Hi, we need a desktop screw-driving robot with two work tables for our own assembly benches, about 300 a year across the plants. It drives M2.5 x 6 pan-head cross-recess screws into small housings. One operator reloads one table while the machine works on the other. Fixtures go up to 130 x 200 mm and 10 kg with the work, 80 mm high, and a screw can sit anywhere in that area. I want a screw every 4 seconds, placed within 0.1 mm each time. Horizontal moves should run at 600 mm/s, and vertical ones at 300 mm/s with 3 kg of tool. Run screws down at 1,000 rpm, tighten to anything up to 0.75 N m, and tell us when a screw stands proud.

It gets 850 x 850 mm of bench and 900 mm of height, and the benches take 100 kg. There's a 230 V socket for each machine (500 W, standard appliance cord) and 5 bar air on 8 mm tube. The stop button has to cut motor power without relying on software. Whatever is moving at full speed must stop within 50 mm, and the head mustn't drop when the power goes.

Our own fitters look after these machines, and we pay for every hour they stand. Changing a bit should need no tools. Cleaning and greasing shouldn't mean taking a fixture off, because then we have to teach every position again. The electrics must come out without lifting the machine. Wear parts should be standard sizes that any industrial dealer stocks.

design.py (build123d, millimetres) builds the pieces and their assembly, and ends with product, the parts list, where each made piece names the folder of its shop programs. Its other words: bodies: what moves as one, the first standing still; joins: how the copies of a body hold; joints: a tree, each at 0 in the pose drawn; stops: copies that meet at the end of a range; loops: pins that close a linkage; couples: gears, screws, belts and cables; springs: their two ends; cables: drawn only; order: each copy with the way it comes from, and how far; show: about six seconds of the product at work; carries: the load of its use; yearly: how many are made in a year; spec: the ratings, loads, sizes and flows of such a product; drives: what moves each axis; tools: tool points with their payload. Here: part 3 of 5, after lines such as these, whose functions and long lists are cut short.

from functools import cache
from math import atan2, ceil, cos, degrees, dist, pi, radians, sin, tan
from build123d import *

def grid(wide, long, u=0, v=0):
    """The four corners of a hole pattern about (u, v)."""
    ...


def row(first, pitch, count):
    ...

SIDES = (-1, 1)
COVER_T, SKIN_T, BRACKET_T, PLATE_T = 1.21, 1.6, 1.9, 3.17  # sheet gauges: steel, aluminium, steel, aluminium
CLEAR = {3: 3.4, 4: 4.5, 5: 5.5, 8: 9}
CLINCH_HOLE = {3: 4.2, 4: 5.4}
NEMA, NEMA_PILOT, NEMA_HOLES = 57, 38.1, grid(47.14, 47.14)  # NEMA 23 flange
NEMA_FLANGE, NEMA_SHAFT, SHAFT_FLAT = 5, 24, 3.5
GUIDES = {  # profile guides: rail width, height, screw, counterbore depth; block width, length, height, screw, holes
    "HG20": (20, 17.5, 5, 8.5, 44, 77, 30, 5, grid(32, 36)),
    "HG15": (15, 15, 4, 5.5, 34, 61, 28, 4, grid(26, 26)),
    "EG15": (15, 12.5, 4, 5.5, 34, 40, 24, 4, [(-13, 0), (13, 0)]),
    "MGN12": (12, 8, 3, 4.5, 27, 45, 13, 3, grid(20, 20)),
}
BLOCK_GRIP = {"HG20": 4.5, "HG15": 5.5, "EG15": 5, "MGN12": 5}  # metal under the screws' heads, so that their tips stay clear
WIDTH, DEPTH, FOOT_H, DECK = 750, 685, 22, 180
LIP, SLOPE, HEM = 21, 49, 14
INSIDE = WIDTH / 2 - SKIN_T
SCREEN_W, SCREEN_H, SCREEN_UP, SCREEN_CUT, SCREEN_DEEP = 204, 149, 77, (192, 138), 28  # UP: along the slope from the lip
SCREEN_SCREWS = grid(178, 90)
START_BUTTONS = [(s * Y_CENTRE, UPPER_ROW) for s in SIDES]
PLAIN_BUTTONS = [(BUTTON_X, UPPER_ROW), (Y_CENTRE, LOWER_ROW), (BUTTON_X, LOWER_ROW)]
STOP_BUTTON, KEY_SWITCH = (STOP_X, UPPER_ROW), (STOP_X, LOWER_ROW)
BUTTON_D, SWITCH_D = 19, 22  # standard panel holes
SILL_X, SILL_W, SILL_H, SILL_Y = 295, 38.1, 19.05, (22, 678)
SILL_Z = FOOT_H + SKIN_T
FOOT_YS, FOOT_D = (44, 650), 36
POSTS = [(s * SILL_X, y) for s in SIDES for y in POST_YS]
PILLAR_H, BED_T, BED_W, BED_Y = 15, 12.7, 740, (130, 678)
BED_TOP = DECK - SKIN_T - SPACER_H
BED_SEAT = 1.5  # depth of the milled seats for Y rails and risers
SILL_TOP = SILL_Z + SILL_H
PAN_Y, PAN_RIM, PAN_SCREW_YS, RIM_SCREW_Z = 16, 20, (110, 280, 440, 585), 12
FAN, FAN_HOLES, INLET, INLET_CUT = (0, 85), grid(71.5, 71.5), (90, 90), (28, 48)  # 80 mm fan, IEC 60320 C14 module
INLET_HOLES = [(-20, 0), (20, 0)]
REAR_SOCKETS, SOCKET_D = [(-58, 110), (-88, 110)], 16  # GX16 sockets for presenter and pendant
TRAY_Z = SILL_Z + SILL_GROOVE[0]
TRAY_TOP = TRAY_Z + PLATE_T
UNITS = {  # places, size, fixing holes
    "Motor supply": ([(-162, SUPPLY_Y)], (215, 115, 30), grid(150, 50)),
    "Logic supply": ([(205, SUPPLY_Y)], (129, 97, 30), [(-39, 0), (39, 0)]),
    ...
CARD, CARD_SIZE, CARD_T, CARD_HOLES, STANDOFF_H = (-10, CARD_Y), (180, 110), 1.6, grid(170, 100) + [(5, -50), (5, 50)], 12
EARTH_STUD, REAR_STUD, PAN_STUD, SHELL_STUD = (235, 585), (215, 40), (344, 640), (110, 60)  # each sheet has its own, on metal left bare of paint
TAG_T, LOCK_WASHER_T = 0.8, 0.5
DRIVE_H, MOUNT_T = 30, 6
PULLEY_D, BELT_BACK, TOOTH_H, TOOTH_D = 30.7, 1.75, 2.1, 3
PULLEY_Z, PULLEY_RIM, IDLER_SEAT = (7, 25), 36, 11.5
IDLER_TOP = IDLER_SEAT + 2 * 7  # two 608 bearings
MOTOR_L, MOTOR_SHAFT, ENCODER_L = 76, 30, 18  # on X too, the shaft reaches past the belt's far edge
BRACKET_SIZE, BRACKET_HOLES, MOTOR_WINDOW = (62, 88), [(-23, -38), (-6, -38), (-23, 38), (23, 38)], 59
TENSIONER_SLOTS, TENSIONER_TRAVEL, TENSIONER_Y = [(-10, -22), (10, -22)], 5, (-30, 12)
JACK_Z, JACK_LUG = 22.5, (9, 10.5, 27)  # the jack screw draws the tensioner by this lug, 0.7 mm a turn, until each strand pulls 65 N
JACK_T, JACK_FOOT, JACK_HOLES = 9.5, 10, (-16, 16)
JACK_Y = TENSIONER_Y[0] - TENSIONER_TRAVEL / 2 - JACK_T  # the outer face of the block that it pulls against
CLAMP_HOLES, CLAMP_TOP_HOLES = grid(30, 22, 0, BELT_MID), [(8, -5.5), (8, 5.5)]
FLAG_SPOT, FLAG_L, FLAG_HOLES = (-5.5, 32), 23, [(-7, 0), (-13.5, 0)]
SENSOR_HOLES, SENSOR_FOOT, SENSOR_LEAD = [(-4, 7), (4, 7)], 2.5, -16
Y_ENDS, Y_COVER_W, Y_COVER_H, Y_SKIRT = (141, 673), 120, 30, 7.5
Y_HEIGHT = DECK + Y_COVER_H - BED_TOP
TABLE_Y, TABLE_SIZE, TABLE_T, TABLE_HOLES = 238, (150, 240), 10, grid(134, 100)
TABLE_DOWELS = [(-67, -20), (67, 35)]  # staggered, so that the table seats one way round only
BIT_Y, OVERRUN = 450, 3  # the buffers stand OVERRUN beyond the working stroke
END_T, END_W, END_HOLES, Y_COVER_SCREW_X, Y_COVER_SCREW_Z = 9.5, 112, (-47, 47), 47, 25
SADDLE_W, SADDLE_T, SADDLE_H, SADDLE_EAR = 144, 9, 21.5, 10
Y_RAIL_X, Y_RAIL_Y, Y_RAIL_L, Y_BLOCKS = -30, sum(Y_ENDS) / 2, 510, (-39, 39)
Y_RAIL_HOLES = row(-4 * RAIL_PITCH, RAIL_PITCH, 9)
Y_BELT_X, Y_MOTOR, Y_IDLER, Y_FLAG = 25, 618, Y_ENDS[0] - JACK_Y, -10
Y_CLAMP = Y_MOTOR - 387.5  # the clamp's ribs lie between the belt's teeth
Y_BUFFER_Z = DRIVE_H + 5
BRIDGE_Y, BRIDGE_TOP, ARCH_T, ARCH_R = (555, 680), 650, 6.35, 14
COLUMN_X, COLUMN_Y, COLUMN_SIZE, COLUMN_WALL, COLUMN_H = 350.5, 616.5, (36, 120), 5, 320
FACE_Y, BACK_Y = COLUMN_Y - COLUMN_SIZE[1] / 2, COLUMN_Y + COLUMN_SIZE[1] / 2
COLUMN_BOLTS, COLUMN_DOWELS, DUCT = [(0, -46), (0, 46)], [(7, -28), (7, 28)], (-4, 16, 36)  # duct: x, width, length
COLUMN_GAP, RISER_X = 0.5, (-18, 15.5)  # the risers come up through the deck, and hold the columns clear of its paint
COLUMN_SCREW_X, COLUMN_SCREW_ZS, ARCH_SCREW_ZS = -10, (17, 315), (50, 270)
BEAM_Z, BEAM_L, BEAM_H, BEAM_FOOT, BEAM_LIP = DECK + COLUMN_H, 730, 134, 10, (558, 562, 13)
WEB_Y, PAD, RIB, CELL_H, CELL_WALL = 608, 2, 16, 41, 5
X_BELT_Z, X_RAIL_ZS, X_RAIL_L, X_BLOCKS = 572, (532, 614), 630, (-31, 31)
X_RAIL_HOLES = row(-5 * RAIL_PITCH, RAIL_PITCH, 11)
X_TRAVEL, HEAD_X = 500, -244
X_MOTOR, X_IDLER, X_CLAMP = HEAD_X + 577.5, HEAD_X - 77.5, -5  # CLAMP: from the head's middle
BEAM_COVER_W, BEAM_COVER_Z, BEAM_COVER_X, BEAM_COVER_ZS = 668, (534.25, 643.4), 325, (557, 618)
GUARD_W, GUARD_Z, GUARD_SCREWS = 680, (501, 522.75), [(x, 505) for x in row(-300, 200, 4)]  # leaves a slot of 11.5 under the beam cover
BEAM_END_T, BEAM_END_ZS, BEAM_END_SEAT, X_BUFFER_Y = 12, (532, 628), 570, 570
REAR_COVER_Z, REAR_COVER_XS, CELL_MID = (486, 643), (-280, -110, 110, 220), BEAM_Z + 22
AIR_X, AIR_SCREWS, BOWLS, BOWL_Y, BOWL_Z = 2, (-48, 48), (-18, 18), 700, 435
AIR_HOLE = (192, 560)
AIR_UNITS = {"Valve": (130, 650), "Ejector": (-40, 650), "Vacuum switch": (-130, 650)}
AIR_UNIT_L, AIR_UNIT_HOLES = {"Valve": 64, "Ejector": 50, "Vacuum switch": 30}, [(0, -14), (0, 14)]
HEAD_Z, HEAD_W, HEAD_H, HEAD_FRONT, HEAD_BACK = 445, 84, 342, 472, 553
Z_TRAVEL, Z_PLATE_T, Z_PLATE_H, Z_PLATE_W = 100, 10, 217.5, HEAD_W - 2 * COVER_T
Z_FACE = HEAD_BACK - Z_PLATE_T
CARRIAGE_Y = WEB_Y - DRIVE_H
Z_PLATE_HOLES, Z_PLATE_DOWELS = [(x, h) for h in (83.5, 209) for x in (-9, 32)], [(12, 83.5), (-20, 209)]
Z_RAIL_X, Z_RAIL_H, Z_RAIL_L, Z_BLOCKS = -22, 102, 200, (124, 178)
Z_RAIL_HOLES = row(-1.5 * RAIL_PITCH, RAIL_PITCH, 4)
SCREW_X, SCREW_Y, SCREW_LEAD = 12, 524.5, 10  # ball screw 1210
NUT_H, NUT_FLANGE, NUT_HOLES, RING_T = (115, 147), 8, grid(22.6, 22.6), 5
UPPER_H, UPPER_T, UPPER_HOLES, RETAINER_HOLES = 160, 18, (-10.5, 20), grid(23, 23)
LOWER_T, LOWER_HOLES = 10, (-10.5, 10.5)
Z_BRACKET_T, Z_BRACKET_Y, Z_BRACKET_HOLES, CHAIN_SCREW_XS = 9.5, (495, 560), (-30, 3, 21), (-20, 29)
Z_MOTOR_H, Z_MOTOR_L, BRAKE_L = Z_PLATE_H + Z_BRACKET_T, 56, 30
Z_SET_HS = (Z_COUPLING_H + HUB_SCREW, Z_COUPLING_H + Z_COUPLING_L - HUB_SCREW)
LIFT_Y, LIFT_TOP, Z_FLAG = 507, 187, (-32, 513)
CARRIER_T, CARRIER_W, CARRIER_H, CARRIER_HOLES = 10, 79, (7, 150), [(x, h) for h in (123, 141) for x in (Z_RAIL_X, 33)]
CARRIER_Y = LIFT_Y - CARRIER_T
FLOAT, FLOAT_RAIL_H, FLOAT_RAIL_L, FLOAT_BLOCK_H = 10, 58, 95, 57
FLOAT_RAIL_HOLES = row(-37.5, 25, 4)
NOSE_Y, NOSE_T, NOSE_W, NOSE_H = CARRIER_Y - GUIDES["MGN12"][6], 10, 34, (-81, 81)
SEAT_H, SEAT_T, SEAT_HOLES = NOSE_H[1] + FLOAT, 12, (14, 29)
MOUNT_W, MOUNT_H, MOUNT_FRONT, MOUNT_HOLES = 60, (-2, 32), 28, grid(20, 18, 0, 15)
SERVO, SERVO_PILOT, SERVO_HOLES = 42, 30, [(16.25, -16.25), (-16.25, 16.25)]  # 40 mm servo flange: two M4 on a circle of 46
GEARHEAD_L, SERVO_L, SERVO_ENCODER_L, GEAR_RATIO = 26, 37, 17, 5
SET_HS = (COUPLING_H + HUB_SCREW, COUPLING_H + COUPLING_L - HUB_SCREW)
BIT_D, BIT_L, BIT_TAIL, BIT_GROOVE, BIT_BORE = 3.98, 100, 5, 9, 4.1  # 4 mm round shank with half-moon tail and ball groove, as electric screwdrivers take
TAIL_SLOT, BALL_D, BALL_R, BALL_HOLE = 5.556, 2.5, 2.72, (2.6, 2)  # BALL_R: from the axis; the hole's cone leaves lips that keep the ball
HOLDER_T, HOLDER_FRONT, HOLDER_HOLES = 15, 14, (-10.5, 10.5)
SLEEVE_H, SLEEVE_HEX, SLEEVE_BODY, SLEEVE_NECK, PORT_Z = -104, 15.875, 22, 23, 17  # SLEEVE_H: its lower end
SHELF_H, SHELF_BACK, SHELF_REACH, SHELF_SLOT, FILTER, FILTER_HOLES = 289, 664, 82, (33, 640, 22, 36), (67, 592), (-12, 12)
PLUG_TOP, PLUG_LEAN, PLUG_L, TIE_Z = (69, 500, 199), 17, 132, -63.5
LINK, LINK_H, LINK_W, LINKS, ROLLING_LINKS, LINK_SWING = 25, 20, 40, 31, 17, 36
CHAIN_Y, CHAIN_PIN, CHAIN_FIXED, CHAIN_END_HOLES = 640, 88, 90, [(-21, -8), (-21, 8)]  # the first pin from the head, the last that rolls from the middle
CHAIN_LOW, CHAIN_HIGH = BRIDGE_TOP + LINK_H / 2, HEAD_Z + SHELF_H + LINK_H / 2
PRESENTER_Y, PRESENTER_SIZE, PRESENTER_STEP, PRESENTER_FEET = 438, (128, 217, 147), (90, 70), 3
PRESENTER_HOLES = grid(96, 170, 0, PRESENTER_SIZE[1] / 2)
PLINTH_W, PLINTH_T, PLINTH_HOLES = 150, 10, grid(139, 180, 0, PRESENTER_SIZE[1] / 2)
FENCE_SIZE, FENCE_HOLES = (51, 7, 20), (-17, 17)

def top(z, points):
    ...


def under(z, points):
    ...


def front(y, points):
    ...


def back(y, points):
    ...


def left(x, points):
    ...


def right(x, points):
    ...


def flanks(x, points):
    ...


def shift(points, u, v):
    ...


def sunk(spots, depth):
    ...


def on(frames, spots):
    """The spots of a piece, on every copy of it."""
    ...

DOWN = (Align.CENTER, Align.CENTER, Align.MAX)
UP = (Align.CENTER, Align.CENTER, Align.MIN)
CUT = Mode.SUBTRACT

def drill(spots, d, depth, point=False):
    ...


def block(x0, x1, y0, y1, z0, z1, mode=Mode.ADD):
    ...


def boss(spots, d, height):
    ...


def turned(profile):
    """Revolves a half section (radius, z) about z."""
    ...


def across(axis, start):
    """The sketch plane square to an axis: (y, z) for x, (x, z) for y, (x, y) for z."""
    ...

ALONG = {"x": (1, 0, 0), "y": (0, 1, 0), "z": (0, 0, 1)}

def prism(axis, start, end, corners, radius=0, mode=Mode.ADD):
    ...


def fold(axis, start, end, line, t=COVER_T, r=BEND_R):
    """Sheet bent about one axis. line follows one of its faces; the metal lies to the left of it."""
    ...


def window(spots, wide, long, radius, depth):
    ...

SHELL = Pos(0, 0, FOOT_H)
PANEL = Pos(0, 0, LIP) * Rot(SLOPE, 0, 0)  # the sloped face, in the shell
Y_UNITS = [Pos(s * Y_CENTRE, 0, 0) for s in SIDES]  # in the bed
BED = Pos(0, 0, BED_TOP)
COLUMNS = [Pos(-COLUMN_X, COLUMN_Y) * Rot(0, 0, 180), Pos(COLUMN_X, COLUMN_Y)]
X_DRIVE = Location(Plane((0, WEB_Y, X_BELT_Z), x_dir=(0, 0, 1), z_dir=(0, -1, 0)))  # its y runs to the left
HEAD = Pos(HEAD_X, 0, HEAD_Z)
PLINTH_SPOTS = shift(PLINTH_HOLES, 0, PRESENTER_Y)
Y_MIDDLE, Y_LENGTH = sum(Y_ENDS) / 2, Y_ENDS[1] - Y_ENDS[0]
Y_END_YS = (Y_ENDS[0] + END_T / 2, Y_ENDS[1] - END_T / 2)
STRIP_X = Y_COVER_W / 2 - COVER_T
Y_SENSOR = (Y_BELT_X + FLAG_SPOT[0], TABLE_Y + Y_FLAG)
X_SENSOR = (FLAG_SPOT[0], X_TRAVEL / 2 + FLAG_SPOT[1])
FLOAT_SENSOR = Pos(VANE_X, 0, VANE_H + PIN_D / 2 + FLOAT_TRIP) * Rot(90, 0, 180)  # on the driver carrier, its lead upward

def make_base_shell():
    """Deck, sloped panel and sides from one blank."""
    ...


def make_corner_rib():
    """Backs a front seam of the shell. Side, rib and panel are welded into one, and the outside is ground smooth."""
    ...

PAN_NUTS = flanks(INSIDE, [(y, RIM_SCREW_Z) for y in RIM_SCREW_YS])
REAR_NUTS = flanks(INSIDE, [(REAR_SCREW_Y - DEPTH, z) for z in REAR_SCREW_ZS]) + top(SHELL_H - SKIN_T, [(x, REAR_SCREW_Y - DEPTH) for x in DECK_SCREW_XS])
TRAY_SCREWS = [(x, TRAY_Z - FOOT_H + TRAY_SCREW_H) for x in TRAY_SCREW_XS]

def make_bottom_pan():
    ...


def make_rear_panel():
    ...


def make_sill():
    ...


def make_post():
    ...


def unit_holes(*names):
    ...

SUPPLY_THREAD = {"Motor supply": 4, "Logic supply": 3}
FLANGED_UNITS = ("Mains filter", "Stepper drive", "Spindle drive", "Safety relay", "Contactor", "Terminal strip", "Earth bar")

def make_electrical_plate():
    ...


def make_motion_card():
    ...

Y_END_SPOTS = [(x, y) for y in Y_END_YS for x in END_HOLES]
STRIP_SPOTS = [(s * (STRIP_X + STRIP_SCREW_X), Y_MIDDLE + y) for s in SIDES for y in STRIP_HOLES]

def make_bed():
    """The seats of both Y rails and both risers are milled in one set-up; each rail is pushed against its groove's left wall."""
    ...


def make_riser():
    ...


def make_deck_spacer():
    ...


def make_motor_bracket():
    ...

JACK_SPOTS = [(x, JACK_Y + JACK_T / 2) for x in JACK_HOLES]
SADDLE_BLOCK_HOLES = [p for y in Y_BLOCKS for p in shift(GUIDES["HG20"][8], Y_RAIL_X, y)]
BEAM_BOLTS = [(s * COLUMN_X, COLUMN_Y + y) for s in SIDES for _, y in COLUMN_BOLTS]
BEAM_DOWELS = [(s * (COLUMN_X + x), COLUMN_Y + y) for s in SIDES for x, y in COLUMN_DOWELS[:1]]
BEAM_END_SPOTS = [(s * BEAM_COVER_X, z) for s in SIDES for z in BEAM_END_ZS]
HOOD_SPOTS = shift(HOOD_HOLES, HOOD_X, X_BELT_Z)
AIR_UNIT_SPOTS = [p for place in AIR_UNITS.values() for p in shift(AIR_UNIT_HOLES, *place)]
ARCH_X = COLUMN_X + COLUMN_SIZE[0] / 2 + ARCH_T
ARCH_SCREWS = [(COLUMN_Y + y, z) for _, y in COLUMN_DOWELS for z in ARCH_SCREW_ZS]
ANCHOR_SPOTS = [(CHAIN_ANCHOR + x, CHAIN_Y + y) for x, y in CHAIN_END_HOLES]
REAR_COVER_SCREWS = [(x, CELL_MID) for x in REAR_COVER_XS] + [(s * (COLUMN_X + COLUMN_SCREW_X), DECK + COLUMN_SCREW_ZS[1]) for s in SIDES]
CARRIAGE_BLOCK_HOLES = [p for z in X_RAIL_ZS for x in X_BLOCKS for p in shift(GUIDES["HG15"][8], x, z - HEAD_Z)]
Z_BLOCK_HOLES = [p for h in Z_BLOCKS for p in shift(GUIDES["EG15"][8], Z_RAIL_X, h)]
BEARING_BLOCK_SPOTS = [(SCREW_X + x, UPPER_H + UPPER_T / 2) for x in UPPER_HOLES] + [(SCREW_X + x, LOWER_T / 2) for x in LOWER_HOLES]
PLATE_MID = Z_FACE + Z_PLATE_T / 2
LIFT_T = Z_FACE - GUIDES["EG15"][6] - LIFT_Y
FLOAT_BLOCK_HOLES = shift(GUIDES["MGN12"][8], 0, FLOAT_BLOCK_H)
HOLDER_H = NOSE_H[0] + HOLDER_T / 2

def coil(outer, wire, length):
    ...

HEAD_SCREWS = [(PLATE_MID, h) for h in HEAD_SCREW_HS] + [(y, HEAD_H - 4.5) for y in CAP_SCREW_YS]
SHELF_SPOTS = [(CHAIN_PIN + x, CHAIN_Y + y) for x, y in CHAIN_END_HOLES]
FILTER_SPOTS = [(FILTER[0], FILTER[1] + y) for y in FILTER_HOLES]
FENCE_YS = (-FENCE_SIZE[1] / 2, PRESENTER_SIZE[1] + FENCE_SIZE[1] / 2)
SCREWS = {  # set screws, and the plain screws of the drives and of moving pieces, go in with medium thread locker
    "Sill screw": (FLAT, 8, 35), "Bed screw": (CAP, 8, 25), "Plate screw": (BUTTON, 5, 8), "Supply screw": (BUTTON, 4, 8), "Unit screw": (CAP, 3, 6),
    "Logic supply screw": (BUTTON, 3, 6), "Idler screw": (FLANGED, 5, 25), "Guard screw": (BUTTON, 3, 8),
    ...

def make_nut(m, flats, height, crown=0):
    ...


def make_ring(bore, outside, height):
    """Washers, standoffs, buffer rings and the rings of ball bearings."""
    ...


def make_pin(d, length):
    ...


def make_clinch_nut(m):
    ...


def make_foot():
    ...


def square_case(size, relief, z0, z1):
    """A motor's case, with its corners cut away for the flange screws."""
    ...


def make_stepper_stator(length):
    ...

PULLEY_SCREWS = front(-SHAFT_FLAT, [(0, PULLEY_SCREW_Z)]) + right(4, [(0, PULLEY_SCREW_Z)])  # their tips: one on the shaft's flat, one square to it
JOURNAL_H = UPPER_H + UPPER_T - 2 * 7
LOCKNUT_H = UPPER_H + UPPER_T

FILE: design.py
@cache
def make_coupling(length, lower_bore, set_heights):
    with BuildPart() as part:
        Cylinder(9.5, length, align=UP)
        drill(under(0, [(0, 0)]), lower_bore, length / 2)
        drill(top(length, [(0, 0)]), 8, length / 2)
        drill(front(-9.5, [(0, z) for z in set_heights]), 4, 9.5)
        with BuildSketch(Plane.XY.offset(length / 2 - 0.3)):  # the flexing waist
            Circle(9.5)
            Circle(8, mode=CUT)
        extrude(amount=0.6, mode=CUT)
    return part.part


# ---------------------------------------------------------------- bought: the screwdriver
SERVO_FLANGE, SERVO_TOP = 5, GEARHEAD_L + SERVO_L
SERVO_PLUGS = ((-8, GEARHEAD_L + 17), (7, SERVO_TOP))  # y and underside of the power plug and the encoder plug


@cache
def make_gearhead():
    with BuildPart() as part:
        with BuildSketch():
            RectangleRounded(SERVO, SERVO, 2)
        extrude(amount=SERVO_FLANGE)
        square_case(SERVO, 12.4, SERVO_FLANGE, GEARHEAD_L)
        Cylinder(SERVO_PILOT / 2 - 0.02, 2, align=DOWN)
        drill(top(SERVO_FLANGE, SERVO_HOLES), CLEAR[4], SERVO_FLANGE)
        drill(top(20, [(0, 0)]), 28, 12)
        drill(top(GEARHEAD_L, [(0, 0)]), 8.06, GEARHEAD_L + 2)
    return part.part


@cache
def make_gearhead_output():
    with BuildPart() as part:
        turned([(0, -12.5), (4, -12.5), (4, 8.05), (13.5, 8.05), (13.5, 19.95), (3, 19.95), (3, 12), (0, 12)])
        block(-4, 4, -4, -SHAFT_FLAT, -12.5, -3, CUT)
    return part.part


@cache
def make_servo_stator():
    y, z = SERVO_PLUGS[0]
    with BuildPart() as part:
        square_case(SERVO, 12.4, GEARHEAD_L, SERVO_TOP)
        drill(top(SERVO_TOP - 6, [(0, 0)]), 19, SERVO_L - 12)
        drill(top(SERVO_TOP, [(0, 0)]), 5.06, SERVO_L)
        block(SERVO / 2, SERVO / 2 + 13, y - 4, y + 8, z, z + 16)
    return part.part


@cache
def make_servo_rotor():
    with BuildPart() as part:
        turned([(0, 13), (2.5, 13), (2.5, GEARHEAD_L + 6.05), (9.2, GEARHEAD_L + 6.05), (9.2, SERVO_TOP - 6.05), (2.5, SERVO_TOP - 6.05), (2.5, SERVO_TOP + 8), (0, SERVO_TOP + 8)])
    return part.part


@cache
def make_servo_encoder():
    y, z = SERVO_PLUGS[1]
    with BuildPart() as part:
        square_case(SERVO, 12.4, SERVO_TOP, SERVO_TOP + SERVO_ENCODER_L)
        chamfer(part.faces().sort_by(Axis.Z)[-1].edges(), 1)
        drill(under(SERVO_TOP, [(0, 0)]), 24, SERVO_ENCODER_L - 4)
        block(SERVO / 2, SERVO / 2 + 13, y - 14, y + 5, z + 2, z + 15)
    return part.part


BIT_NECK = 34  # the air passes beside it, all along the nozzle


@cache
def make_bit():
    r = BIT_D / 2
    with BuildPart() as part:
        turned([(0, -BIT_L), (0.4, -BIT_L), (1.5, 2.2 - BIT_L), (1.5, BIT_NECK - BIT_L), (r, BIT_NECK + 1 - BIT_L), (r, 0), (0, 0)])
        with Locations(*[(x, y, -BIT_L) for x, y in grid(2.6, 2.6)]):
            Box(2, 2, 4, align=UP, mode=CUT)  # the cross
        block(-2, 2, -0.02, 2, -BIT_TAIL, 0, CUT)
        with Locations((0, 0, -BIT_GROOVE)):
            Torus(BALL_R, BALL_HOLE[0] / 2, mode=CUT)
    return part.part


ELBOW_OUT, ELBOW_ARM, ELBOW_THREAD = 12, 13, 3


@cache
def make_elbow():
    with BuildPart() as part:
        turned([(0, -ELBOW_THREAD), (2.5, -ELBOW_THREAD), (2.5, 0), (4.5, 0), (4.5, ELBOW_OUT + 4.5), (0, ELBOW_OUT + 4.5)])
        boss(right(0, [(0, ELBOW_OUT)]), 8.6, ELBOW_ARM)
        drill(under(-ELBOW_THREAD, [(0, 0)]), 2.2, ELBOW_OUT + ELBOW_THREAD + 1)
        drill(right(ELBOW_ARM, [(0, ELBOW_OUT)]), 2.2, ELBOW_ARM)
        drill(right(ELBOW_ARM, [(0, ELBOW_OUT)]), 6, 8)
    return part.part


FILTER_PORTS = (-13, -25)


@cache
def make_vacuum_filter():
    with BuildPart() as part:
        block(-7, 7, -16, 16, -5, 0)
        turned([(0, -34), (5, -34), (7.5, -31), (7.5, -5), (0, -5)])
        boss(front(0, [(0, FILTER_PORTS[0])]) + back(0, [(0, FILTER_PORTS[1])]), 10, 15)
        drill(top(0, [(0, y) for y in FILTER_HOLES]), 3, 5)  # brass inserts
    return part.part


@cache
def make_lead_plug():
    """The chain's side of the servo's in-line connector, hanging from its boot at the origin."""
    with BuildPart() as part:
        turned([(0, 0), (5.5, 0), (6.5, -30), (8, -58), (10, -60), (10, -64), (0, -64)])
        block(-12, 12, -7, 7, -84, -64)
        fillet(part.edges().filter_by(Axis.Z).filter_by(lambda e: e.length > 19), 3)
        drill(top(0, [(0, 0)]), 9.8, 60)  # the leads run down the boot
    return part.part


@cache
def make_lead_tie():
    """Clamps the boot on the plug."""
    with BuildPart() as part:
        add(coil(22, 1, 3))
        block(10.5, 14.5, -2.3, 2.3, -0.4, 3.4)
    return part.part


@cache
def make_lead_housing():
    with BuildPart() as part:
        block(-11, 11, -6.5, 6.5, -108, -84)
        block(-4, 4, -9, -6.5, -104, -88)  # its latch
        block(-15, -11, -6.5, 6.5, -PLUG_L, -98)
        block(-15, 13, -6.5, 6.5, -PLUG_L, 3 - PLUG_L)
    return part.part


@cache
def make_lead_socket():
    with BuildPart() as part:
        block(-11, 13, -7, 7, 3 - PLUG_L, -108)
        fillet(part.edges().filter_by(Axis.Z), 2)
    return part.part


# ---------------------------------------------------------------- bought: drag chain
def outer_cheeks():
    """The eyes of a link about the origin: a square heel stops it straight, a slanted one at its full swing."""
    r, a = LINK_H / 2, radians(LINK_SWING)
    for y in (-LINK_W / 2, LINK_W / 2 - 2.5):
        with BuildSketch(across("y", y)) as cheek:
            Circle(r)
            Polygon((0, 0), (-r * cos(a), -r * sin(a)), (-r * tan(pi / 4 - a / 2), -r), (r + 0.2, -r), (r + 0.2, r), (-r, r), (-r, 0), align=None)
            Circle(3, mode=CUT)
        extrude(cheek.sketch, 2.5, dir=ALONG["y"])


def inner_cheeks(x):
    r = LINK_H / 2
    for s in SIDES:
        block(x - r - 0.2, x, s * 15, s * 17.3, -r, r)
    boss(back(15, [(x, 0)]) + front(-15, [(x, 0)]), LINK_H, 2.3)
    boss(back(15, [(x, 0)]) + front(-15, [(x, 0)]), 5.8, 4.9)


@cache
def make_chain_link():
    r = LINK_H / 2
    with BuildPart() as part:
        outer_cheeks()
        inner_cheeks(LINK)
        for s in SIDES:
            block(r + 0.2, LINK - r - 0.2, s * 15, s * LINK_W / 2, -r, r)
            block(7.5, LINK - 7.5, -15, 15, s * 7.7, s * r)
    return part.part


@cache
def make_chain_head():
    r = LINK_H / 2
    with BuildPart() as part:
        inner_cheeks(0)
        for s in SIDES:
            block(-28, -r - 0.2, s * 15, s * LINK_W / 2, -r, r)
        block(-28, -r - 2, -15, 15, -r, 1.5 - r)
        drill(top(1.5 - r, CHAIN_END_HOLES), CLEAR[3], 1.5)
    return part.part


@cache
def make_chain_anchor():
    r = LINK_H / 2
    with BuildPart() as part:
        outer_cheeks()
        for s in SIDES:
            block(r + 0.2, 28, s * 15, s * LINK_W / 2, -r, r)
        block(r + 2, 28, -15, 15, r - 1.5, r)
        drill(top(r, [(-x, y) for x, y in CHAIN_END_HOLES]), CLEAR[3], 1.5)
    return part.part


def chain_pins(travel):
    """The pins of the rolling links (x, z), on the upper run, round the bend and back along the arch."""
    start, radius = HEAD_X + CHAIN_PIN + travel, (CHAIN_HIGH - CHAIN_LOW) / 2

    def along(s, bend):
        turn = min(max((start + s - bend) / radius, 0), pi)
        return (min(start + s, bend) + radius * sin(turn) - max(start + s - bend - pi * radius, 0), CHAIN_LOW + radius * (1 + cos(turn)))

    bend = (start + CHAIN_FIXED + ROLLING_LINKS * LINK - pi * radius) / 2
    for _ in range(8):  # moves the bend until the last pin lies in its eye
        s, pins = 0, [along(0, bend)]
        for _ in range(ROLLING_LINKS):
            for _ in range(6):
                s += LINK - dist(along(s, bend), pins[-1])
            pins.append(along(s, bend))
        bend += (CHAIN_FIXED - pins[-1][0]) / 2
    return pins


def chain_slopes(travel):
    pins = chain_pins(travel)
    return [degrees(atan2(abs(b[1] - a[1]), b[0] - a[0])) for a, b in zip(pins, pins[1:])]


def chain_bends(travel):
    slopes = chain_slopes(travel)
    return [b - a for a, b in zip([0] + slopes, slopes)]


# ---------------------------------------------------------------- bought: panel and electrics
LCD = (158, 88)


@cache
def make_screen():
    with BuildPart() as part:
        with BuildSketch():
            RectangleRounded(SCREEN_W, SCREEN_H, 4)
        extrude(amount=6)
        chamfer(part.faces().sort_by(Axis.Z)[-1].edges(), 1)
        block(1 - SCREEN_CUT[0] / 2, SCREEN_CUT[0] / 2 - 1, 1 - SCREEN_CUT[1] / 2, SCREEN_CUT[1] / 2 - 1, -SCREEN_DEEP, 0)
        block(-LCD[0] / 2, LCD[0] / 2, 2 - LCD[1] / 2, 2 + LCD[1] / 2, 4, 6, CUT)
        drill(under(-SCREEN_DEEP, SCREEN_SCREWS), 4, 11)
    return part.part


@cache
def make_screen_glass():
    with BuildPart() as part:
        block(-LCD[0] / 2, LCD[0] / 2, 2 - LCD[1] / 2, 2 + LCD[1] / 2, 4, 5.2)
    return part.part


@cache
def make_screen_clamp():
    with BuildPart() as part:
        block(-5, 14, -7, 7, -3, 0)
        block(9, 14, -7, 7, 0, SCREEN_DEEP - SKIN_T)
        drill(top(0, [(0, 0)]), CLEAR[4], 3)
    return part.part


BUTTON_DEEP, SWITCH_DEEP = 30, 26


@cache
def make_button():
    r = BUTTON_D / 2
    with BuildPart() as part:
        turned([(0, -BUTTON_DEEP), (7, -BUTTON_DEEP), (7, -18), (r, -18), (r, 0), (11, 0), (11, 0.8), (9.5, 2), (8.2, 2), (8.2, 0.5), (6, 0.5), (6, 2), (0, 2.4)])
    return part.part


@cache
def make_stop_button():
    r = SWITCH_D / 2
    with BuildPart() as part:
        turned([(0, -45), (10, -45), (10, -18), (r, -18), (r, 0), (14.5, 0), (14.5, 9), (13, 11), (8, 11), (8, 18), (0, 18)])
    return part.part


@cache
def make_stop_mushroom():
    with BuildPart() as part:
        with BuildSketch(Plane.XZ):
            with BuildLine():
                Polyline((0, 31), (0, 18), (13, 18), (15, 20), (15, 25))
                ThreePointArc((15, 25), (9, 29.5), (0, 31))
            make_face()
        revolve(axis=Axis.Z)
    return part.part


@cache
def make_key_switch():
    r = SWITCH_D / 2
    with BuildPart() as part:
        turned([(0, -SWITCH_DEEP), (9, -SWITCH_DEEP), (9, -14), (r, -14), (r, 0), (14, 0), (14, 7), (12, 9), (9, 9), (9, 12), (0, 12)])
    return part.part


KEY_EYE = 29


@cache
def make_key():
    with BuildPart() as part:
        block(-1, 1, -4, 4, 12, 15)
        prism("x", -5, 5, [(-9, 14), (9, 14), (9, 33), (-9, 33)], 5)
        drill(right(5, [(0, KEY_EYE)]), 4, 10)
    return part.part


@cache
def make_spare_key():
    """It hangs aslant on a split ring, whose top is at the origin."""
    with BuildPart() as part:
        with Locations(Pos(0, 0, -10) * Rot(90, 0, 0)):
            Torus(10, 0.6)
        boss(right(-1, [(-5, -24)]), 15, 2)
        prism("x", -1, 1, [(-8.5, -28), (-2, -28), (-16, -46), (-21, -44)])
    return part.part


@cache
def make_fan():
    with BuildPart() as part:
        with BuildSketch():
            RectangleRounded(80, 80, 4)
            Circle(38, mode=CUT)
            Circle(16)
            with PolarLocations(27, 4, 45):
                Rectangle(24, 3)
        extrude(amount=-25)
        drill(top(0, FAN_HOLES), CLEAR[4], 25)
    return part.part


INLET_DEEP, INLET_TAB, INLET_TABS = 38, 8, [(-8, -12), (8, -12), (0, 8)]  # live, neutral, earth


@cache
def make_inlet():
    with BuildPart() as part:
        block(-24, 24, -28, 28, 0, 3)
        block(0.2 - INLET_CUT[0] / 2, INLET_CUT[0] / 2 - 0.2, 0.4 - INLET_CUT[1] / 2, INLET_CUT[1] / 2 - 0.4, -INLET_DEEP, 0)
        block(-12, 12, 4, 20, -14, 3, CUT)  # takes an IEC 60320 C13 plug
        block(-9, 9, -21, -10, 3, 6)  # mains switch
        for x, z in INLET_TABS:
            block(x - 3.15, x + 3.15, -z - 0.4, 0.4 - z, -INLET_DEEP - INLET_TAB, -INLET_DEEP)
        drill(top(3, INLET_HOLES), 3.2, 3)
    return part.part


SOCKET_DEEP = 14


@cache
def make_socket():
    with BuildPart() as part:
        turned([(0, -SOCKET_DEEP), (SOCKET_D / 2, -SOCKET_DEEP), (SOCKET_D / 2, 0), (9.5, 0), (9.5, 2), (8, 2), (8, 7), (0, 7)])
    return part.part


UNIT_FLANGE = 3
DRIVE_PORTS, BUS_PORT = {"signal": -36, "encoder": -13, "motor": 12, "power": 36}, (12, -25)


@cache
def make_unit(name):
    """A cased unit of the electrics, with its terminals on top."""
    _, (wide, long, high), holes = UNITS[name]
    with BuildPart() as part:
        Box(wide, long, high - 8 * ("supply" not in name), align=UP)
        if "supply" in name:
            drill(under(0, holes), SUPPLY_THREAD[name], 6.5)
            block(-wide / 2, 16 - wide / 2, 6 - long / 2, long / 2 - 6, high - 10, high, CUT)  # the terminals' step
            for x in row(30 - wide / 2, 12, round(wide / 12) - 3):
                block(x, x + 4, -long / 3, long / 3, high - 1, high, CUT)
            return part.part
        block(-wide / 2, wide / 2, holes[0][1] - 4, holes[1][1] + 4, 0, UNIT_FLANGE)
        drill(top(UNIT_FLANGE, holes), CLEAR[3], UNIT_FLANGE)
        if "drive" in name:
            for y in DRIVE_PORTS.values():
                block(-6, 6, y - 10, y + 10, high - 8, high)  # keyed terminal plugs
            if name == "Spindle drive":
                block(BUS_PORT[0] - 4, BUS_PORT[0] + 4, BUS_PORT[1] - 8, BUS_PORT[1] + 8, high - 8, high)  # RS-485 and the fault output
            for z in row(10, 9, 6):
                block(-wide / 2, 7 - wide / 2, -long / 2, long / 2, z, z + 5, CUT)  # heat sink
        else:
            block(2 - wide / 2, wide / 2 - 2, 2 - long / 2, long / 2 - 2, high - 8, high)
    return part.part


AIR_BODY = (76, 40, 40)


@cache
def make_air_set():
    """Filter-regulator and mist separator on one bracket. Its origin is between the screws, on the rear cover."""
    wide, deep, high = AIR_BODY
    with BuildPart() as part:
        block(-wide / 2, wide / 2, 0, deep, -17, high - 17)
        block(AIR_SCREWS[0] - 6, AIR_SCREWS[1] + 6, 0, 3, -8, 8)
        drill(back(3, [(x, 0) for x in AIR_SCREWS]), CLEAR[4], 3)
        boss(top(high - 17, [(BOWLS[0], deep / 2 + 2)]), 27, 32)  # pressure knob
        boss(back(deep, [(BOWLS[0], 3)]), 26, 10)  # gauge
        boss(flanks(wide / 2, [(28, 12)]), 13, 14)  # push-in fittings: 8 mm tube in, 6 mm out
    return part.part


@cache
def make_air_bowl():
    high = CELL_MID - 17 - BOWL_Z
    with BuildPart() as part:
        turned([(0, 0), (11, 0), (12.2, 1.2), (12.2, high), (10, high), (10, 3), (0, 3)])
    return part.part


AIR_UNIT_H = 30


@cache
def make_air_unit(length):
    with BuildPart() as part:
        block(-length / 2, length / 2, -9, 9, 0, AIR_UNIT_H)
        block(-7, 7, -18, 18, 0, UNIT_FLANGE)
        drill(top(UNIT_FLANGE, AIR_UNIT_HOLES), CLEAR[3], UNIT_FLANGE)
        boss(flanks(length / 2, [(0, 19)]), 11, 8)
    return part.part


P_HALF, P_DEEP, P_HIGH = PRESENTER_SIZE[0] / 2 - 3, *PRESENTER_SIZE[1:]
P_STEP_Y, P_STEP_Z, P_LID_Y, P_FLOOR = *PRESENTER_STEP, PRESENTER_STEP[0] + 22, PRESENTER_FEET + 3
PICKUP_Y, DRUM_Y, DRUM_Z = BIT_Y - PRESENTER_Y, (120, 195), 88

@cache
def make_presenter_chassis():
    cheek = [(0, PRESENTER_FEET), (P_DEEP, PRESENTER_FEET), (P_DEEP, P_HIGH), (P_STEP_Y, P_HIGH), (P_STEP_Y, P_STEP_Z), (0, P_STEP_Z)]
    with BuildPart() as part:
        for x in (-P_HALF - 3, P_HALF):
            prism("x", x, x + 3, cheek, 4)
        drill(flanks(P_HALF + 3, [(y, z) for y in row(125, 14, 6) for z in row(40, 16, 5)]), 3, 3)
        block(-P_HALF, P_HALF, 1.2, P_DEEP, PRESENTER_FEET, P_FLOOR)
        block(-P_HALF, P_HALF, P_DEEP - 2, P_DEEP, P_FLOOR, P_HIGH - 2)
        block(-P_HALF, P_HALF, DRUM_Y[0] - 3, DRUM_Y[0], P_FLOOR, 55)
        boss(top(0, PRESENTER_HOLES), 14, 12)
        drill(under(0, PRESENTER_HOLES), 4, 9)
    return part.part


@cache
def make_presenter_cover():
    with BuildPart() as part:
        fold("x", -P_HALF, P_HALF, [(P_LID_Y, P_HIGH), (P_STEP_Y, P_HIGH), (P_STEP_Y, P_STEP_Z), (0, P_STEP_Z), (0, P_FLOOR)], 1.2, 3.5)
        block(-35, 35, -1, 52, P_STEP_Z - 5, P_STEP_Z, CUT)
        block(-10, 10, 52, P_STEP_Y + 2, P_STEP_Z - 2, P_STEP_Z + 20, CUT)
        block(-5, 5, -1, 2, P_STEP_Z - 16, P_STEP_Z, CUT)
        boss(front(0, [(x, 27) for x in (-26, 0, 26)]), 7, 2)
        boss(front(0, grid(20, 20, 0, 49)), 4.5, 1.5)
    return part.part


@cache
def make_presenter_lid():
    with BuildPart() as part:
        block(-P_HALF, P_HALF, P_LID_Y, P_DEEP, P_HIGH - 2, P_HIGH)
        window(top(P_HIGH, [(-42, P_LID_Y + 14)]), 16, 12, 5, 1)
        block(26, 48, P_DEEP - 24, P_DEEP - 10, P_HIGH, P_HIGH + 3)  # power switch
    return part.part


@cache
def make_presenter_counter():
    with BuildPart() as part:
        prism("y", P_STEP_Y - 1.5, P_STEP_Y, [(8, 104), (56, 104), (56, 136), (8, 136)], 2)
        block(15, 49, P_STEP_Y - 1.5, P_STEP_Y - 0.7, 119, 132, CUT)
        boss(front(P_STEP_Y - 1.5, [(x, 111) for x in row(17, 15, 3)]), 6, 1)
    return part.part


@cache
def make_presenter_track():
    """Escapement with its four-notch disc, the vibrating rail behind it, and the gate over the rail."""
    centre = PICKUP_Y + 16
    with BuildPart() as part:
        block(-20, 20, 3, 50, P_FLOOR, P_STEP_Z - 1)
        with BuildSketch(Plane.XY.offset(P_STEP_Z - 1)):
            with Locations((0, centre)):
                Circle(19)
                with PolarLocations(18, 4):
                    SlotOverall(7, 2.7, mode=CUT)
        extrude(amount=3)
        block(-6, 6, 48, DRUM_Y[0] + 50, P_STEP_Z - 12, P_STEP_Z + 2)
        block(-1.35, 1.35, 48, DRUM_Y[0] + 50, P_STEP_Z - 8, P_STEP_Z + 2, CUT)
        block(3, 6, 58, P_STEP_Y - 6, P_STEP_Z + 2, P_STEP_Z + 18)
        block(6, 28, P_STEP_Y - 9, P_STEP_Y - 6, P_STEP_Z + 6, P_STEP_Z + 22)
        boss(right(6, [(y, P_STEP_Z + 11) for y in (64, 74)]), 6, 4)
    return part.part


@cache
def make_presenter_beam():
    with BuildPart() as part:
        block(0, 11, -6, 6, -8, 9)
    return part.part


@cache
def make_presenter_drum():
    with BuildPart() as part:
        with BuildSketch(across("y", DRUM_Y[0])):
            with Locations((0, DRUM_Z)):
                Circle(50)
                Circle(47, mode=CUT)
                with PolarLocations(43, 8, 22.5):
                    Rectangle(10, 2)  # ribs that lift the screws
        extrude(amount=DRUM_Y[0] - DRUM_Y[1])
        boss(back(DRUM_Y[1], [(0, DRUM_Z)]), 100, 3)
        boss(back(DRUM_Y[1], [(0, DRUM_Z)]), 12, P_DEEP - 2 - DRUM_Y[1])
    return part.part


@cache
def make_presenter_motor():
    with BuildPart() as part:
        boss(back(0, [(0, 0)]), 25, 48)
    return part.part


# ---------------------------------------------------------------- where every copy stands
TURN, FLIP, FACING = Rot(0, 0, 180), Rot(180, 0, 0), Rot(90, 0, 0)
Y_AXES = on([BED], Y_UNITS)
Y_DRIVES = on(Y_AXES, [Pos(Y_BELT_X, 0)])
MOTORS = on(Y_DRIVES, [Pos(0, Y_MOTOR)]) + [X_DRIVE * Pos(0, -X_MOTOR) * TURN]  # Y1, Y2, X, and so in all that follow
IDLERS = on(Y_DRIVES, [Pos(0, Y_IDLER)]) + [X_DRIVE * Pos(0, -X_IDLER) * TURN]
CLAMPS = on(Y_DRIVES, [Pos(0, Y_CLAMP)]) + [X_DRIVE * Pos(0, -HEAD_X - X_CLAMP)]
FLANGES = MOTORS[:2] + [MOTORS[2] * Pos(0, 0, -MOUNT_T)]
SADDLES = on(Y_AXES, [Pos(0, TABLE_Y, DRIVE_H)])
TABLES = on(SADDLES, [Pos(0, 0, SADDLE_H)])
Y_COVERS = on(Y_AXES, [Pos(0, Y_ENDS[0], Y_HEIGHT)])
Z_SCREW = HEAD * Pos(SCREW_X, SCREW_Y)
Z_FLANGE = Z_SCREW * Pos(0, 0, Z_MOTOR_H) * FLIP
FLAGS = [*on(SADDLES, [Pos(Y_SENSOR[0], Y_FLAG) * FLIP]), X_DRIVE * Pos(0, -HEAD_X) * Pos(*FLAG_SPOT, DRIVE_H) * FLIP, HEAD * Pos(*Z_FLAG, LIFT_TOP) * TURN]
SENSORS = [*on(Y_AXES, [Pos(*Y_SENSOR)]), X_DRIVE * Pos(*X_SENSOR), HEAD * Pos(*Z_FLAG, Z_PLATE_H) * FLIP]
X_RAILS = [X_DRIVE * Pos(z - X_BELT_Z, 0, PAD) for z in X_RAIL_ZS]
Z_RAIL, FLOAT_RAIL = HEAD * Pos(Z_RAIL_X, Z_FACE, Z_RAIL_H) * FACING, HEAD * Pos(0, CARRIER_Y, FLOAT_RAIL_H) * FACING
SPINDLE = HEAD * Pos(0, BIT_Y)
FLOAT_SENSOR_AT = HEAD * Pos(0, CARRIER_Y) * FLOAT_SENSOR
Y_RAILS = on(Y_AXES, [Pos(Y_RAIL_X, Y_RAIL_Y, -BED_SEAT)])
SHAFT = SPINDLE * Rot(0, 0, -90)  # its set screws face the holes in the mount's left side
CHUCK = SHAFT * Pos(0, 0, MOUNT_H[0])
SERVO_AT, SLEEVE = SPINDLE * Pos(0, 0, MOUNT_H[1]), SPINDLE * Pos(0, 0, SLEEVE_H)
SLOPED = SHELL * PANEL
SCREEN = SLOPED * Pos(0, SCREEN_UP)
REAR = SHELL * Pos(0, DEPTH)
TRAY = Pos(0, 0, TRAY_Z)
PLINTH = Pos(0, PRESENTER_Y, DECK)
PRESENTER = PLINTH * Pos(0, 0, PLINTH_T)
COLUMN_FEET = on([Pos(0, 0, DECK)], COLUMNS)
BEAM_ENDS = [Pos(s * BEAM_COVER_X, WEB_Y - PAD, X_BELT_Z) for s in SIDES]
AIR_SET = Pos(AIR_X, BACK_Y + COVER_T, CELL_MID)
PLUG = HEAD * Pos(*PLUG_TOP) * Rot(0, -PLUG_LEAN, 0)
PINS = chain_pins(0) + [(CHAIN_FIXED - k * LINK, CHAIN_LOW) for k in range(1, LINKS - ROLLING_LINKS + 1)]
LINK_AT = [Pos(x, CHAIN_Y, z) * Rot(0, slope, 0) for (x, z), slope in zip(PINS, chain_slopes(0) + [180] * LINKS)]  # the last is the anchor
KEY = SLOPED * Pos(*KEY_SWITCH)
ORIGIN = [(0, 0)]


def behind(spots, t):
    """The same spots on the far side of a sheet."""
    return [spot * Pos(0, 0, -t) * FLIP for spot in spots]


def rail_screws(rails, kind, holes):
    return on(rails, top(GUIDES[kind][1] - GUIDES[kind][3], [(0, y) for y in holes]))


def lifted(frames, *heights):
    return on(frames, [Pos(0, 0, z) for z in heights])


BUTTON_SPOTS = on([SLOPED], top(0, START_BUTTONS + PLAIN_BUTTONS))
SOCKET_SPOTS = on([REAR], back(0, REAR_SOCKETS))
SCREEN_CLAMPS = [SCREEN * Pos(x, y, -SCREEN_DEEP) * Rot(0, 0, 180 * (x < 0)) for x, y in SCREEN_SCREWS]
TENSIONER_SPOTS = on(IDLERS, top(MOUNT_T, TENSIONER_SLOTS))
EARTHS = [*top(TRAY_TOP, [EARTH_STUD]), *on([REAR], front(-SKIN_T, [REAR_STUD])), *top(SILL_Z, [PAN_STUD]), *on([SHELL], left(INSIDE, [SHELL_STUD]))]
AT = {
    "Sill": [Pos(s * SILL_X, SILL_Y[0], SILL_Z) for s in SIDES],
    "Foot": top(SILL_Z, [(s * SILL_X, y) for s in SIDES for y in FOOT_YS]),
    "Post": top(SILL_TOP, POSTS),
    "Sill screw": under(SILL_Z, POSTS),
    "Bed screw": top(BED_TOP, POSTS),
    "Corner rib": [SHELL * Pos(s * (INSIDE - PLATE_T / 2), 0) for s in SIDES],
    "Plate screw": on([REAR], back(0, TRAY_SCREWS)),
    **{name: on(top(TRAY_TOP, places), [Rot(0, 0, 180 * (name == "Motor supply"))]) for name, (places, _, _) in UNITS.items()},  # both supplies' terminals face the middle
    "Supply screw": under(TRAY_Z, unit_holes("Motor supply")),
    "Logic supply screw": under(TRAY_Z, unit_holes("Logic supply")),
    "Earth stud": [spot * Pos(0, 0, -t) for spot, t in zip(EARTHS, (PLATE_T, SKIN_T, SKIN_T, SKIN_T))],
    "Earth tag": EARTHS,
    "Earth washer": sunk(EARTHS, -TAG_T),
    "Earth nut": sunk(EARTHS, -TAG_T - LOCK_WASHER_T),
    "Unit screw": top(TRAY_TOP + UNIT_FLANGE, unit_holes(*FLANGED_UNITS)),
    "Standoff": top(TRAY_Z, shift(CARD_HOLES, *CARD)),
    "Card screw": top(TRAY_Z + STANDOFF_H + CARD_T, shift(CARD_HOLES, *CARD)),
    "Pan nut": behind(on([SHELL], PAN_NUTS), SKIN_T),
    "Pan screw": under(FOOT_H, [(s * SILL_X, y) for s in SIDES for y in PAN_SCREW_YS]),
    "Rim screw": sunk(on([SHELL], PAN_NUTS), -SKIN_T),
    "Rear panel nut": behind(on([REAR], REAR_NUTS), SKIN_T),
    "Rear panel screw": sunk(on([REAR], REAR_NUTS), -SKIN_T),
    "Fan screw": on([REAR], back(0, shift(FAN_HOLES, *FAN))),
    "Fan nut": on([REAR], front(-SKIN_T - 25, shift(FAN_HOLES, *FAN))),
    "Inlet screw": on([REAR], back(3, shift(INLET_HOLES, *INLET))),
    "Inlet nut": on([REAR], front(-SKIN_T, shift(INLET_HOLES, *INLET))),
    "Socket": SOCKET_SPOTS,
    "Socket nut": behind(SOCKET_SPOTS, SKIN_T),
    "Screen clamp": SCREEN_CLAMPS,
    "Screen screw": behind(SCREEN_CLAMPS, 3),
    "Start button": BUTTON_SPOTS[:2],
    "Start lamp": sunk(BUTTON_SPOTS[:2], -0.5),
    "Button": BUTTON_SPOTS[2:],
    "Button nut": behind(BUTTON_SPOTS, SKIN_T),
    "Switch nut": behind(on([SLOPED], top(0, [STOP_BUTTON, KEY_SWITCH])), SKIN_T),
    "Riser": on([BED * Pos(0, 0, -BED_SEAT)], COLUMNS),
    "Foot dowel": on(COLUMN_FEET, under(COLUMN_GAP + 10, COLUMN_DOWELS)),
    "Deck spacer": top(BED_TOP, PLINTH_SPOTS),
    # belt drives
    "Motor bracket": MOTORS[:2],
    "Bracket screw": on(MOTORS[:2], top(MOUNT_T, BRACKET_HOLES)),
    "Belt motor": FLANGES,
    "Belt motor rotor": FLANGES,
    "Belt motor encoder": lifted(FLANGES, -MOTOR_L),
    "Motor screw": on(FLANGES + [Z_FLANGE], under(-NEMA_FLANGE, NEMA_HOLES)),
    "Pulley": MOTORS,
    "Pulley screw": on(MOTORS, sunk(PULLEY_SCREWS, -SCREWS["Pulley screw"][2])),
    "Tensioner": IDLERS,
    "Tensioner washer": TENSIONER_SPOTS,
    "Tensioner screw": sunk(TENSIONER_SPOTS, -0.8),
    "Jack screw": on(IDLERS, front(JACK_Y + 4.5, [(0, JACK_Z)])),
    "Jack block screw": on(IDLERS[2:], top(JACK_FOOT, JACK_SPOTS)),
    "Idler shaft": IDLERS,
    "Idler": IDLERS,
    "Idler inner ring": lifted(IDLERS, IDLER_SEAT, IDLER_SEAT + 7),
    "Idler outer ring": lifted(IDLERS, IDLER_SEAT, IDLER_SEAT + 7),
    "Idler screw": lifted(IDLERS, IDLER_TOP),
    "Y belt": MOTORS[:2],
    "Belt clamp": CLAMPS,
    "Clamp plate": on(CLAMPS, [Location(Plane.YZ.offset(PULLEY_D / 2 + BELT_BACK))]),
    "Belt screw": on(CLAMPS, right(PULLEY_D / 2 + BELT_BACK + BRACKET_T, CLAMP_HOLES)),
    "Clamp screw": on(CLAMPS, top(DRIVE_H + BLOCK_GRIP["HG15"], CLAMP_TOP_HOLES)),
    "Home flag": FLAGS,
    "Flag screw": on(FLAGS, top(COVER_T, FLAG_HOLES)),
    "Home sensor": SENSORS,
    "Sensor screw": on(SENSORS, top(SENSOR_FOOT, SENSOR_HOLES)),
    "Cable bush": on(SENSORS[2:3], under(-MOUNT_T, [(0, SENSOR_LEAD)])) + back(BACK_Y + COVER_T, [AIR_HOLE]),
    "Long cable bush": on(SENSORS[:2], under(-BED_T, [(0, SENSOR_LEAD)])) + on(SENSORS[3:], under(-Z_BRACKET_T, [(0, SENSOR_LEAD)])),
    "Buffer": on(Y_AXES, back(Y_ENDS[0] + END_T, [(Y_RAIL_X, Y_BUFFER_Z)]) + front(Y_ENDS[1] - END_T, [(Y_RAIL_X, Y_BUFFER_Z)]))
    + right(BEAM_END_T / 2 - BEAM_COVER_X, [(X_BUFFER_Y, X_BELT_Z)]) + left(BEAM_COVER_X - BEAM_END_T / 2, [(X_BUFFER_Y, X_BELT_Z)]),
    # Y axes
    "Y rail": Y_RAILS,
    "Y rail screw": rail_screws(Y_RAILS, "HG20", Y_RAIL_HOLES),
    "Y guide block": on(Y_RAILS, [Pos(0, TABLE_Y - Y_RAIL_Y + y) * Rot(0, 0, 180 * (y > 0)) for y in Y_BLOCKS]),  # nipples outward
    "Y end block": on(Y_AXES, [Pos(0, y) for y in Y_END_YS]),
    "Y end screw": on(Y_AXES, under(-BED_T, Y_END_SPOTS)),
    "Y side strip": on(Y_AXES, [Pos(s * STRIP_X, Y_MIDDLE) * Rot(0, 0, 180 * (s < 0)) for s in SIDES]),
    "Deck pillar": on(Y_AXES, top(COVER_T, STRIP_SPOTS)),
    "Saddle": SADDLES,
    "Saddle screw": on(SADDLES, top(BLOCK_GRIP["HG20"] - BED_SEAT, SADDLE_BLOCK_HOLES)),
    "Y cover": Y_COVERS,
    "Y cover screw": on(Y_COVERS, front(-SKIN_T, [(s * Y_COVER_SCREW_X, Y_COVER_SCREW_Z - Y_HEIGHT) for s in SIDES]) + top(0, [(s * Y_COVER_SCREW_X, Y_LENGTH - END_T / 2) for s in SIDES])),
    "Table": TABLES,
    "Table dowel": on(TABLES, top(-8, TABLE_DOWELS)),
    "Table screw": on(TABLES, top(TABLE_T - 5.5, TABLE_HOLES)),
    # bridge
    "Column": COLUMN_FEET,
    "Column screw": on([BED], on(COLUMNS, under(-BED_T, COLUMN_BOLTS))),
    "Beam dowel": top(BEAM_Z - 10, BEAM_DOWELS),
    "Beam screw": top(BEAM_Z + BEAM_FOOT, BEAM_BOLTS),
    "X rail": X_RAILS,
    "X rail screw": rail_screws(X_RAILS, "HG15", X_RAIL_HOLES),
    "X guide block": on(X_RAILS, [Pos(0, -HEAD_X - x) for x in X_BLOCKS]),
    "Beam end block": BEAM_ENDS,
    "Beam end screw": front(BEAM_END_SEAT, BEAM_END_SPOTS),
    "Arch screw": flanks(ARCH_X, shift(ARCH_SCREWS, 0, DECK)),
    "Column cover screw": front(FACE_Y - COVER_T, [(s * (COLUMN_X + COLUMN_SCREW_X), DECK + z) for s in SIDES for z in COLUMN_SCREW_ZS]),
    "Guard screw": front(BEAM_LIP[0] - COVER_T, GUARD_SCREWS),
    "Beam cover screw": front(FACE_Y - SKIN_T, [(s * BEAM_COVER_X, z) for s in SIDES for z in BEAM_COVER_ZS]),
    "Rear cover screw": back(BACK_Y + COVER_T, REAR_COVER_SCREWS),
    "Hood nut": front(BACK_Y, HOOD_SPOTS[2:]),
    "Hood screw": back(BACK_Y + 2 * COVER_T, HOOD_SPOTS),
    "Air bowl": top(BOWL_Z, [(AIR_X + x, BOWL_Y) for x in BOWLS]),
    "Air set screw": on([AIR_SET], back(3, [(x, 0) for x in AIR_SCREWS])),
    **{name: top(BEAM_Z + CELL_H, [place]) for name, place in AIR_UNITS.items()},
    "Air unit screw": top(BEAM_Z + CELL_H + UNIT_FLANGE, AIR_UNIT_SPOTS),
    # head
    "Carriage screw": on([HEAD], front(CARRIAGE_Y - BLOCK_GRIP["HG15"], CARRIAGE_BLOCK_HOLES)),
    "Z plate dowel": on([HEAD], front(HEAD_BACK + 10, Z_PLATE_DOWELS)),
    "Z plate screw": on([HEAD], front(Z_FACE + 5.5, Z_PLATE_HOLES)),
    "Z rail screw": rail_screws([Z_RAIL], "EG15", Z_RAIL_HOLES),
    "Z guide block": [Z_RAIL * Pos(0, h - Z_RAIL_H) for h in Z_BLOCKS],
    "Bearing block screw": on([HEAD], back(HEAD_BACK - 4.5, BEARING_BLOCK_SPOTS)),
    "Thrust inner ring": lifted([Z_SCREW], JOURNAL_H, JOURNAL_H + 7),
    "Thrust outer ring": lifted([Z_SCREW], JOURNAL_H, JOURNAL_H + 7),
    "Retainer screw": on([Z_SCREW], top(LOCKNUT_H + BRACKET_T, RETAINER_HOLES)),
    "Z buffer": lifted([Z_SCREW], LOWER_T, UPPER_H - RING_T),
    "Z bracket screw": on([HEAD], top(Z_MOTOR_H - 4.5, [(x, PLATE_MID) for x in Z_BRACKET_HOLES])),
    "Z coupling screw": on([Z_SCREW], front(-2.5 - 6, [(0, Z_SET_HS[0])]) + front(-SHAFT_FLAT - 6, [(0, Z_SET_HS[1])])),
    "Nut screw": on([Z_SCREW], top(NUT_H[1] + NUT_FLANGE, NUT_HOLES)),
    "Lift screw": on([HEAD], front(LIFT_Y + LIFT_T - BLOCK_GRIP["EG15"], Z_BLOCK_HOLES)),
    "Carrier screw": on([HEAD], front(CARRIER_Y + 5.5, CARRIER_HOLES)),
    "Float rail screw": rail_screws([FLOAT_RAIL], "MGN12", FLOAT_RAIL_HOLES),
    "Seat screw": on([HEAD], back(LIFT_Y - 4.5, [(x, SEAT_H + SEAT_T / 2) for x in SEAT_HOLES])),
    "Nose bracket screw": on([HEAD], front(NOSE_Y - BLOCK_GRIP["MGN12"], FLOAT_BLOCK_HOLES)),
    "Mount screw": on([HEAD], back(NOSE_Y - 4.5, MOUNT_HOLES)),
    "Holder screw": on([HEAD], front(BIT_Y - HOLDER_FRONT + 4.5, [(x, HOLDER_H) for x in HOLDER_HOLES])),
    "Servo screw": on([SERVO_AT], top(SERVO_FLANGE, SERVO_HOLES)),
    "Spindle coupling screw": on([SHAFT], front(-SHAFT_FLAT - 6, [(0, h) for h in SET_HS])),
    "Float sensor screw": on([FLOAT_SENSOR_AT], top(SENSOR_FOOT, SENSOR_HOLES)),
    "Head cover screw": on([HEAD], flanks(HEAD_W / 2, HEAD_SCREWS)),
    "Chain bracket screw": on([HEAD], back(Z_BRACKET_Y[1] + PLATE_T, [(x, Z_PLATE_H + Z_BRACKET_T / 2) for x in CHAIN_SCREW_XS])),
    "Shelf nut": on([HEAD], under(SHELF_H - PLATE_T, SHELF_SPOTS)),
    "Chain screw": on([HEAD], top(SHELF_H + 1.5, SHELF_SPOTS)) + top(BRIDGE_TOP + 1.5, ANCHOR_SPOTS),
    "Filter screw": on([HEAD], top(SHELF_H, FILTER_SPOTS)),
    "Chain link": LINK_AT[:LINKS],
    # presenter
    "Presenter fence": on([PRESENTER], [Pos(0, y) for y in FENCE_YS]),
    "Fence screw": on([PLINTH], under(3.5, [(x, y) for y in FENCE_YS for x in FENCE_HOLES])),
    "Presenter screw": on([PLINTH], under(4.5, PRESENTER_HOLES)),
    "Presenter plate screw": on([PLINTH], top(PLINTH_T, PLINTH_HOLES)),
    "Presenter beam": on([PRESENTER], [Pos(s * 20, PICKUP_Y, P_STEP_Z) * Rot(0, 0, 180 * (s < 0)) for s in SIDES]),
    "Presenter motor": on([PRESENTER], [Pos(32.5, 30, P_FLOOR + 12.5), Pos(0, 60, P_FLOOR + 12.5), Pos(0, DRUM_Y[0] + 10, P_FLOOR + 12.5)]),
}

if __name__ == "__main__":
    assembly = Compound(children=[
        SHELL * make_base_shell(),  # Base shell-1
        *[at * make_corner_rib() for at in AT["Corner rib"]],  # Corner rib
        SHELL * make_bottom_pan(),  # Bottom pan-1
        REAR * make_rear_panel(),  # Rear panel-1
        *[at * make_sill() for at in AT["Sill"]],  # Sill
        *[at * make_foot() for at in AT["Foot"]],  # Foot
        *[at * make_post() for at in AT["Post"]],  # Post
        BED * make_bed(),  # Bed-1
        *[at * make_riser() for at in AT["Riser"]],  # Riser
        *[at * make_deck_spacer() for at in AT["Deck spacer"]],  # Deck spacer
        TRAY * make_electrical_plate(),  # Electrical plate-1
        Pos(*CARD, TRAY_Z + STANDOFF_H) * make_motion_card(),  # Motion card-1
        *[at * make_ring(3, CLINCH_HOLE[3], STANDOFF_H) for at in AT["Standoff"]],  # Standoff
        *[at * make_pin(4, 12) for at in AT["Earth stud"]],  # Earth stud
        *[at * make_ring(4.3, 9, TAG_T) for at in AT["Earth tag"]],  # Earth tag
        *[at * make_ring(4.3, 8, LOCK_WASHER_T) for at in AT["Earth washer"]],  # Earth washer
        *[at * make_nut(4, 7, 3.2) for at in AT["Earth nut"]],  # Earth nut
        *[at * make_unit("Motor supply") for at in AT["Motor supply"]],  # Motor supply
        *[at * make_unit("Logic supply") for at in AT["Logic supply"]],  # Logic supply
        *[at * make_unit("Mains filter") for at in AT["Mains filter"]],  # Mains filter
        *[at * make_unit("Stepper drive") for at in AT["Stepper drive"]],  # Stepper drive
        *[at * make_unit("Spindle drive") for at in AT["Spindle drive"]],  # Spindle drive
        *[at * make_unit("Safety relay") for at in AT["Safety relay"]],  # Safety relay
        *[at * make_unit("Contactor") for at in AT["Contactor"]],  # Contactor
        *[at * make_unit("Terminal strip") for at in AT["Terminal strip"]],  # Terminal strip
        *[at * make_unit("Earth bar") for at in AT["Earth bar"]],  # Earth bar
        REAR * back(-SKIN_T, [FAN])[0] * make_fan(),  # Fan-1
        *[at * make_nut(4, 7, 3.2) for at in AT["Fan nut"]],  # Fan nut
        REAR * back(0, [INLET])[0] * make_inlet(),  # Mains inlet-1
        *[at * make_nut(3, 5.5, 2.4) for at in AT["Inlet nut"]],  # Inlet nut
        *[at * make_socket() for at in AT["Socket"]],  # Socket
        *[at * make_nut(SOCKET_D, 19, 3) for at in AT["Socket nut"]],  # Socket nut
        *[at * make_clinch_nut(4) for at in AT["Pan nut"]],  # Pan nut
        *[at * make_clinch_nut(4) for at in AT["Rear panel nut"]],  # Rear panel nut
        SCREEN * make_screen(),  # Screen-1
        SCREEN * make_screen_glass(),  # Screen glass-1
        *[at * make_screen_clamp() for at in AT["Screen clamp"]],  # Screen clamp
        *[at * make_button() for at in AT["Start button"]],  # Start button
        *[at * make_ring(12, 16.4, 1.4) for at in AT["Start lamp"]],  # Start lamp
        *[at * make_button() for at in AT["Button"]],  # Button
        *[at * make_nut(BUTTON_D, 22, 3.5) for at in AT["Button nut"]],  # Button nut
        SLOPED * Pos(*STOP_BUTTON) * make_stop_button(),  # Stop button-1
        SLOPED * Pos(*STOP_BUTTON) * make_stop_mushroom(),  # Stop mushroom-1
        KEY * make_key_switch(),  # Key switch-1
        KEY * make_key(),  # Key-1
        KEY * Pos(0, 0, KEY_EYE) * Rot(-SLOPE, 0, 0) * make_spare_key(),  # Spare key-1
        *[at * make_nut(SWITCH_D, 26, 4) for at in AT["Switch nut"]],  # Switch nut
        *[at * make_motor_bracket() for at in AT["Motor bracket"]],  # Motor bracket
        *[at * make_stepper_stator(MOTOR_L) for at in AT["Belt motor"]],  # Belt motor
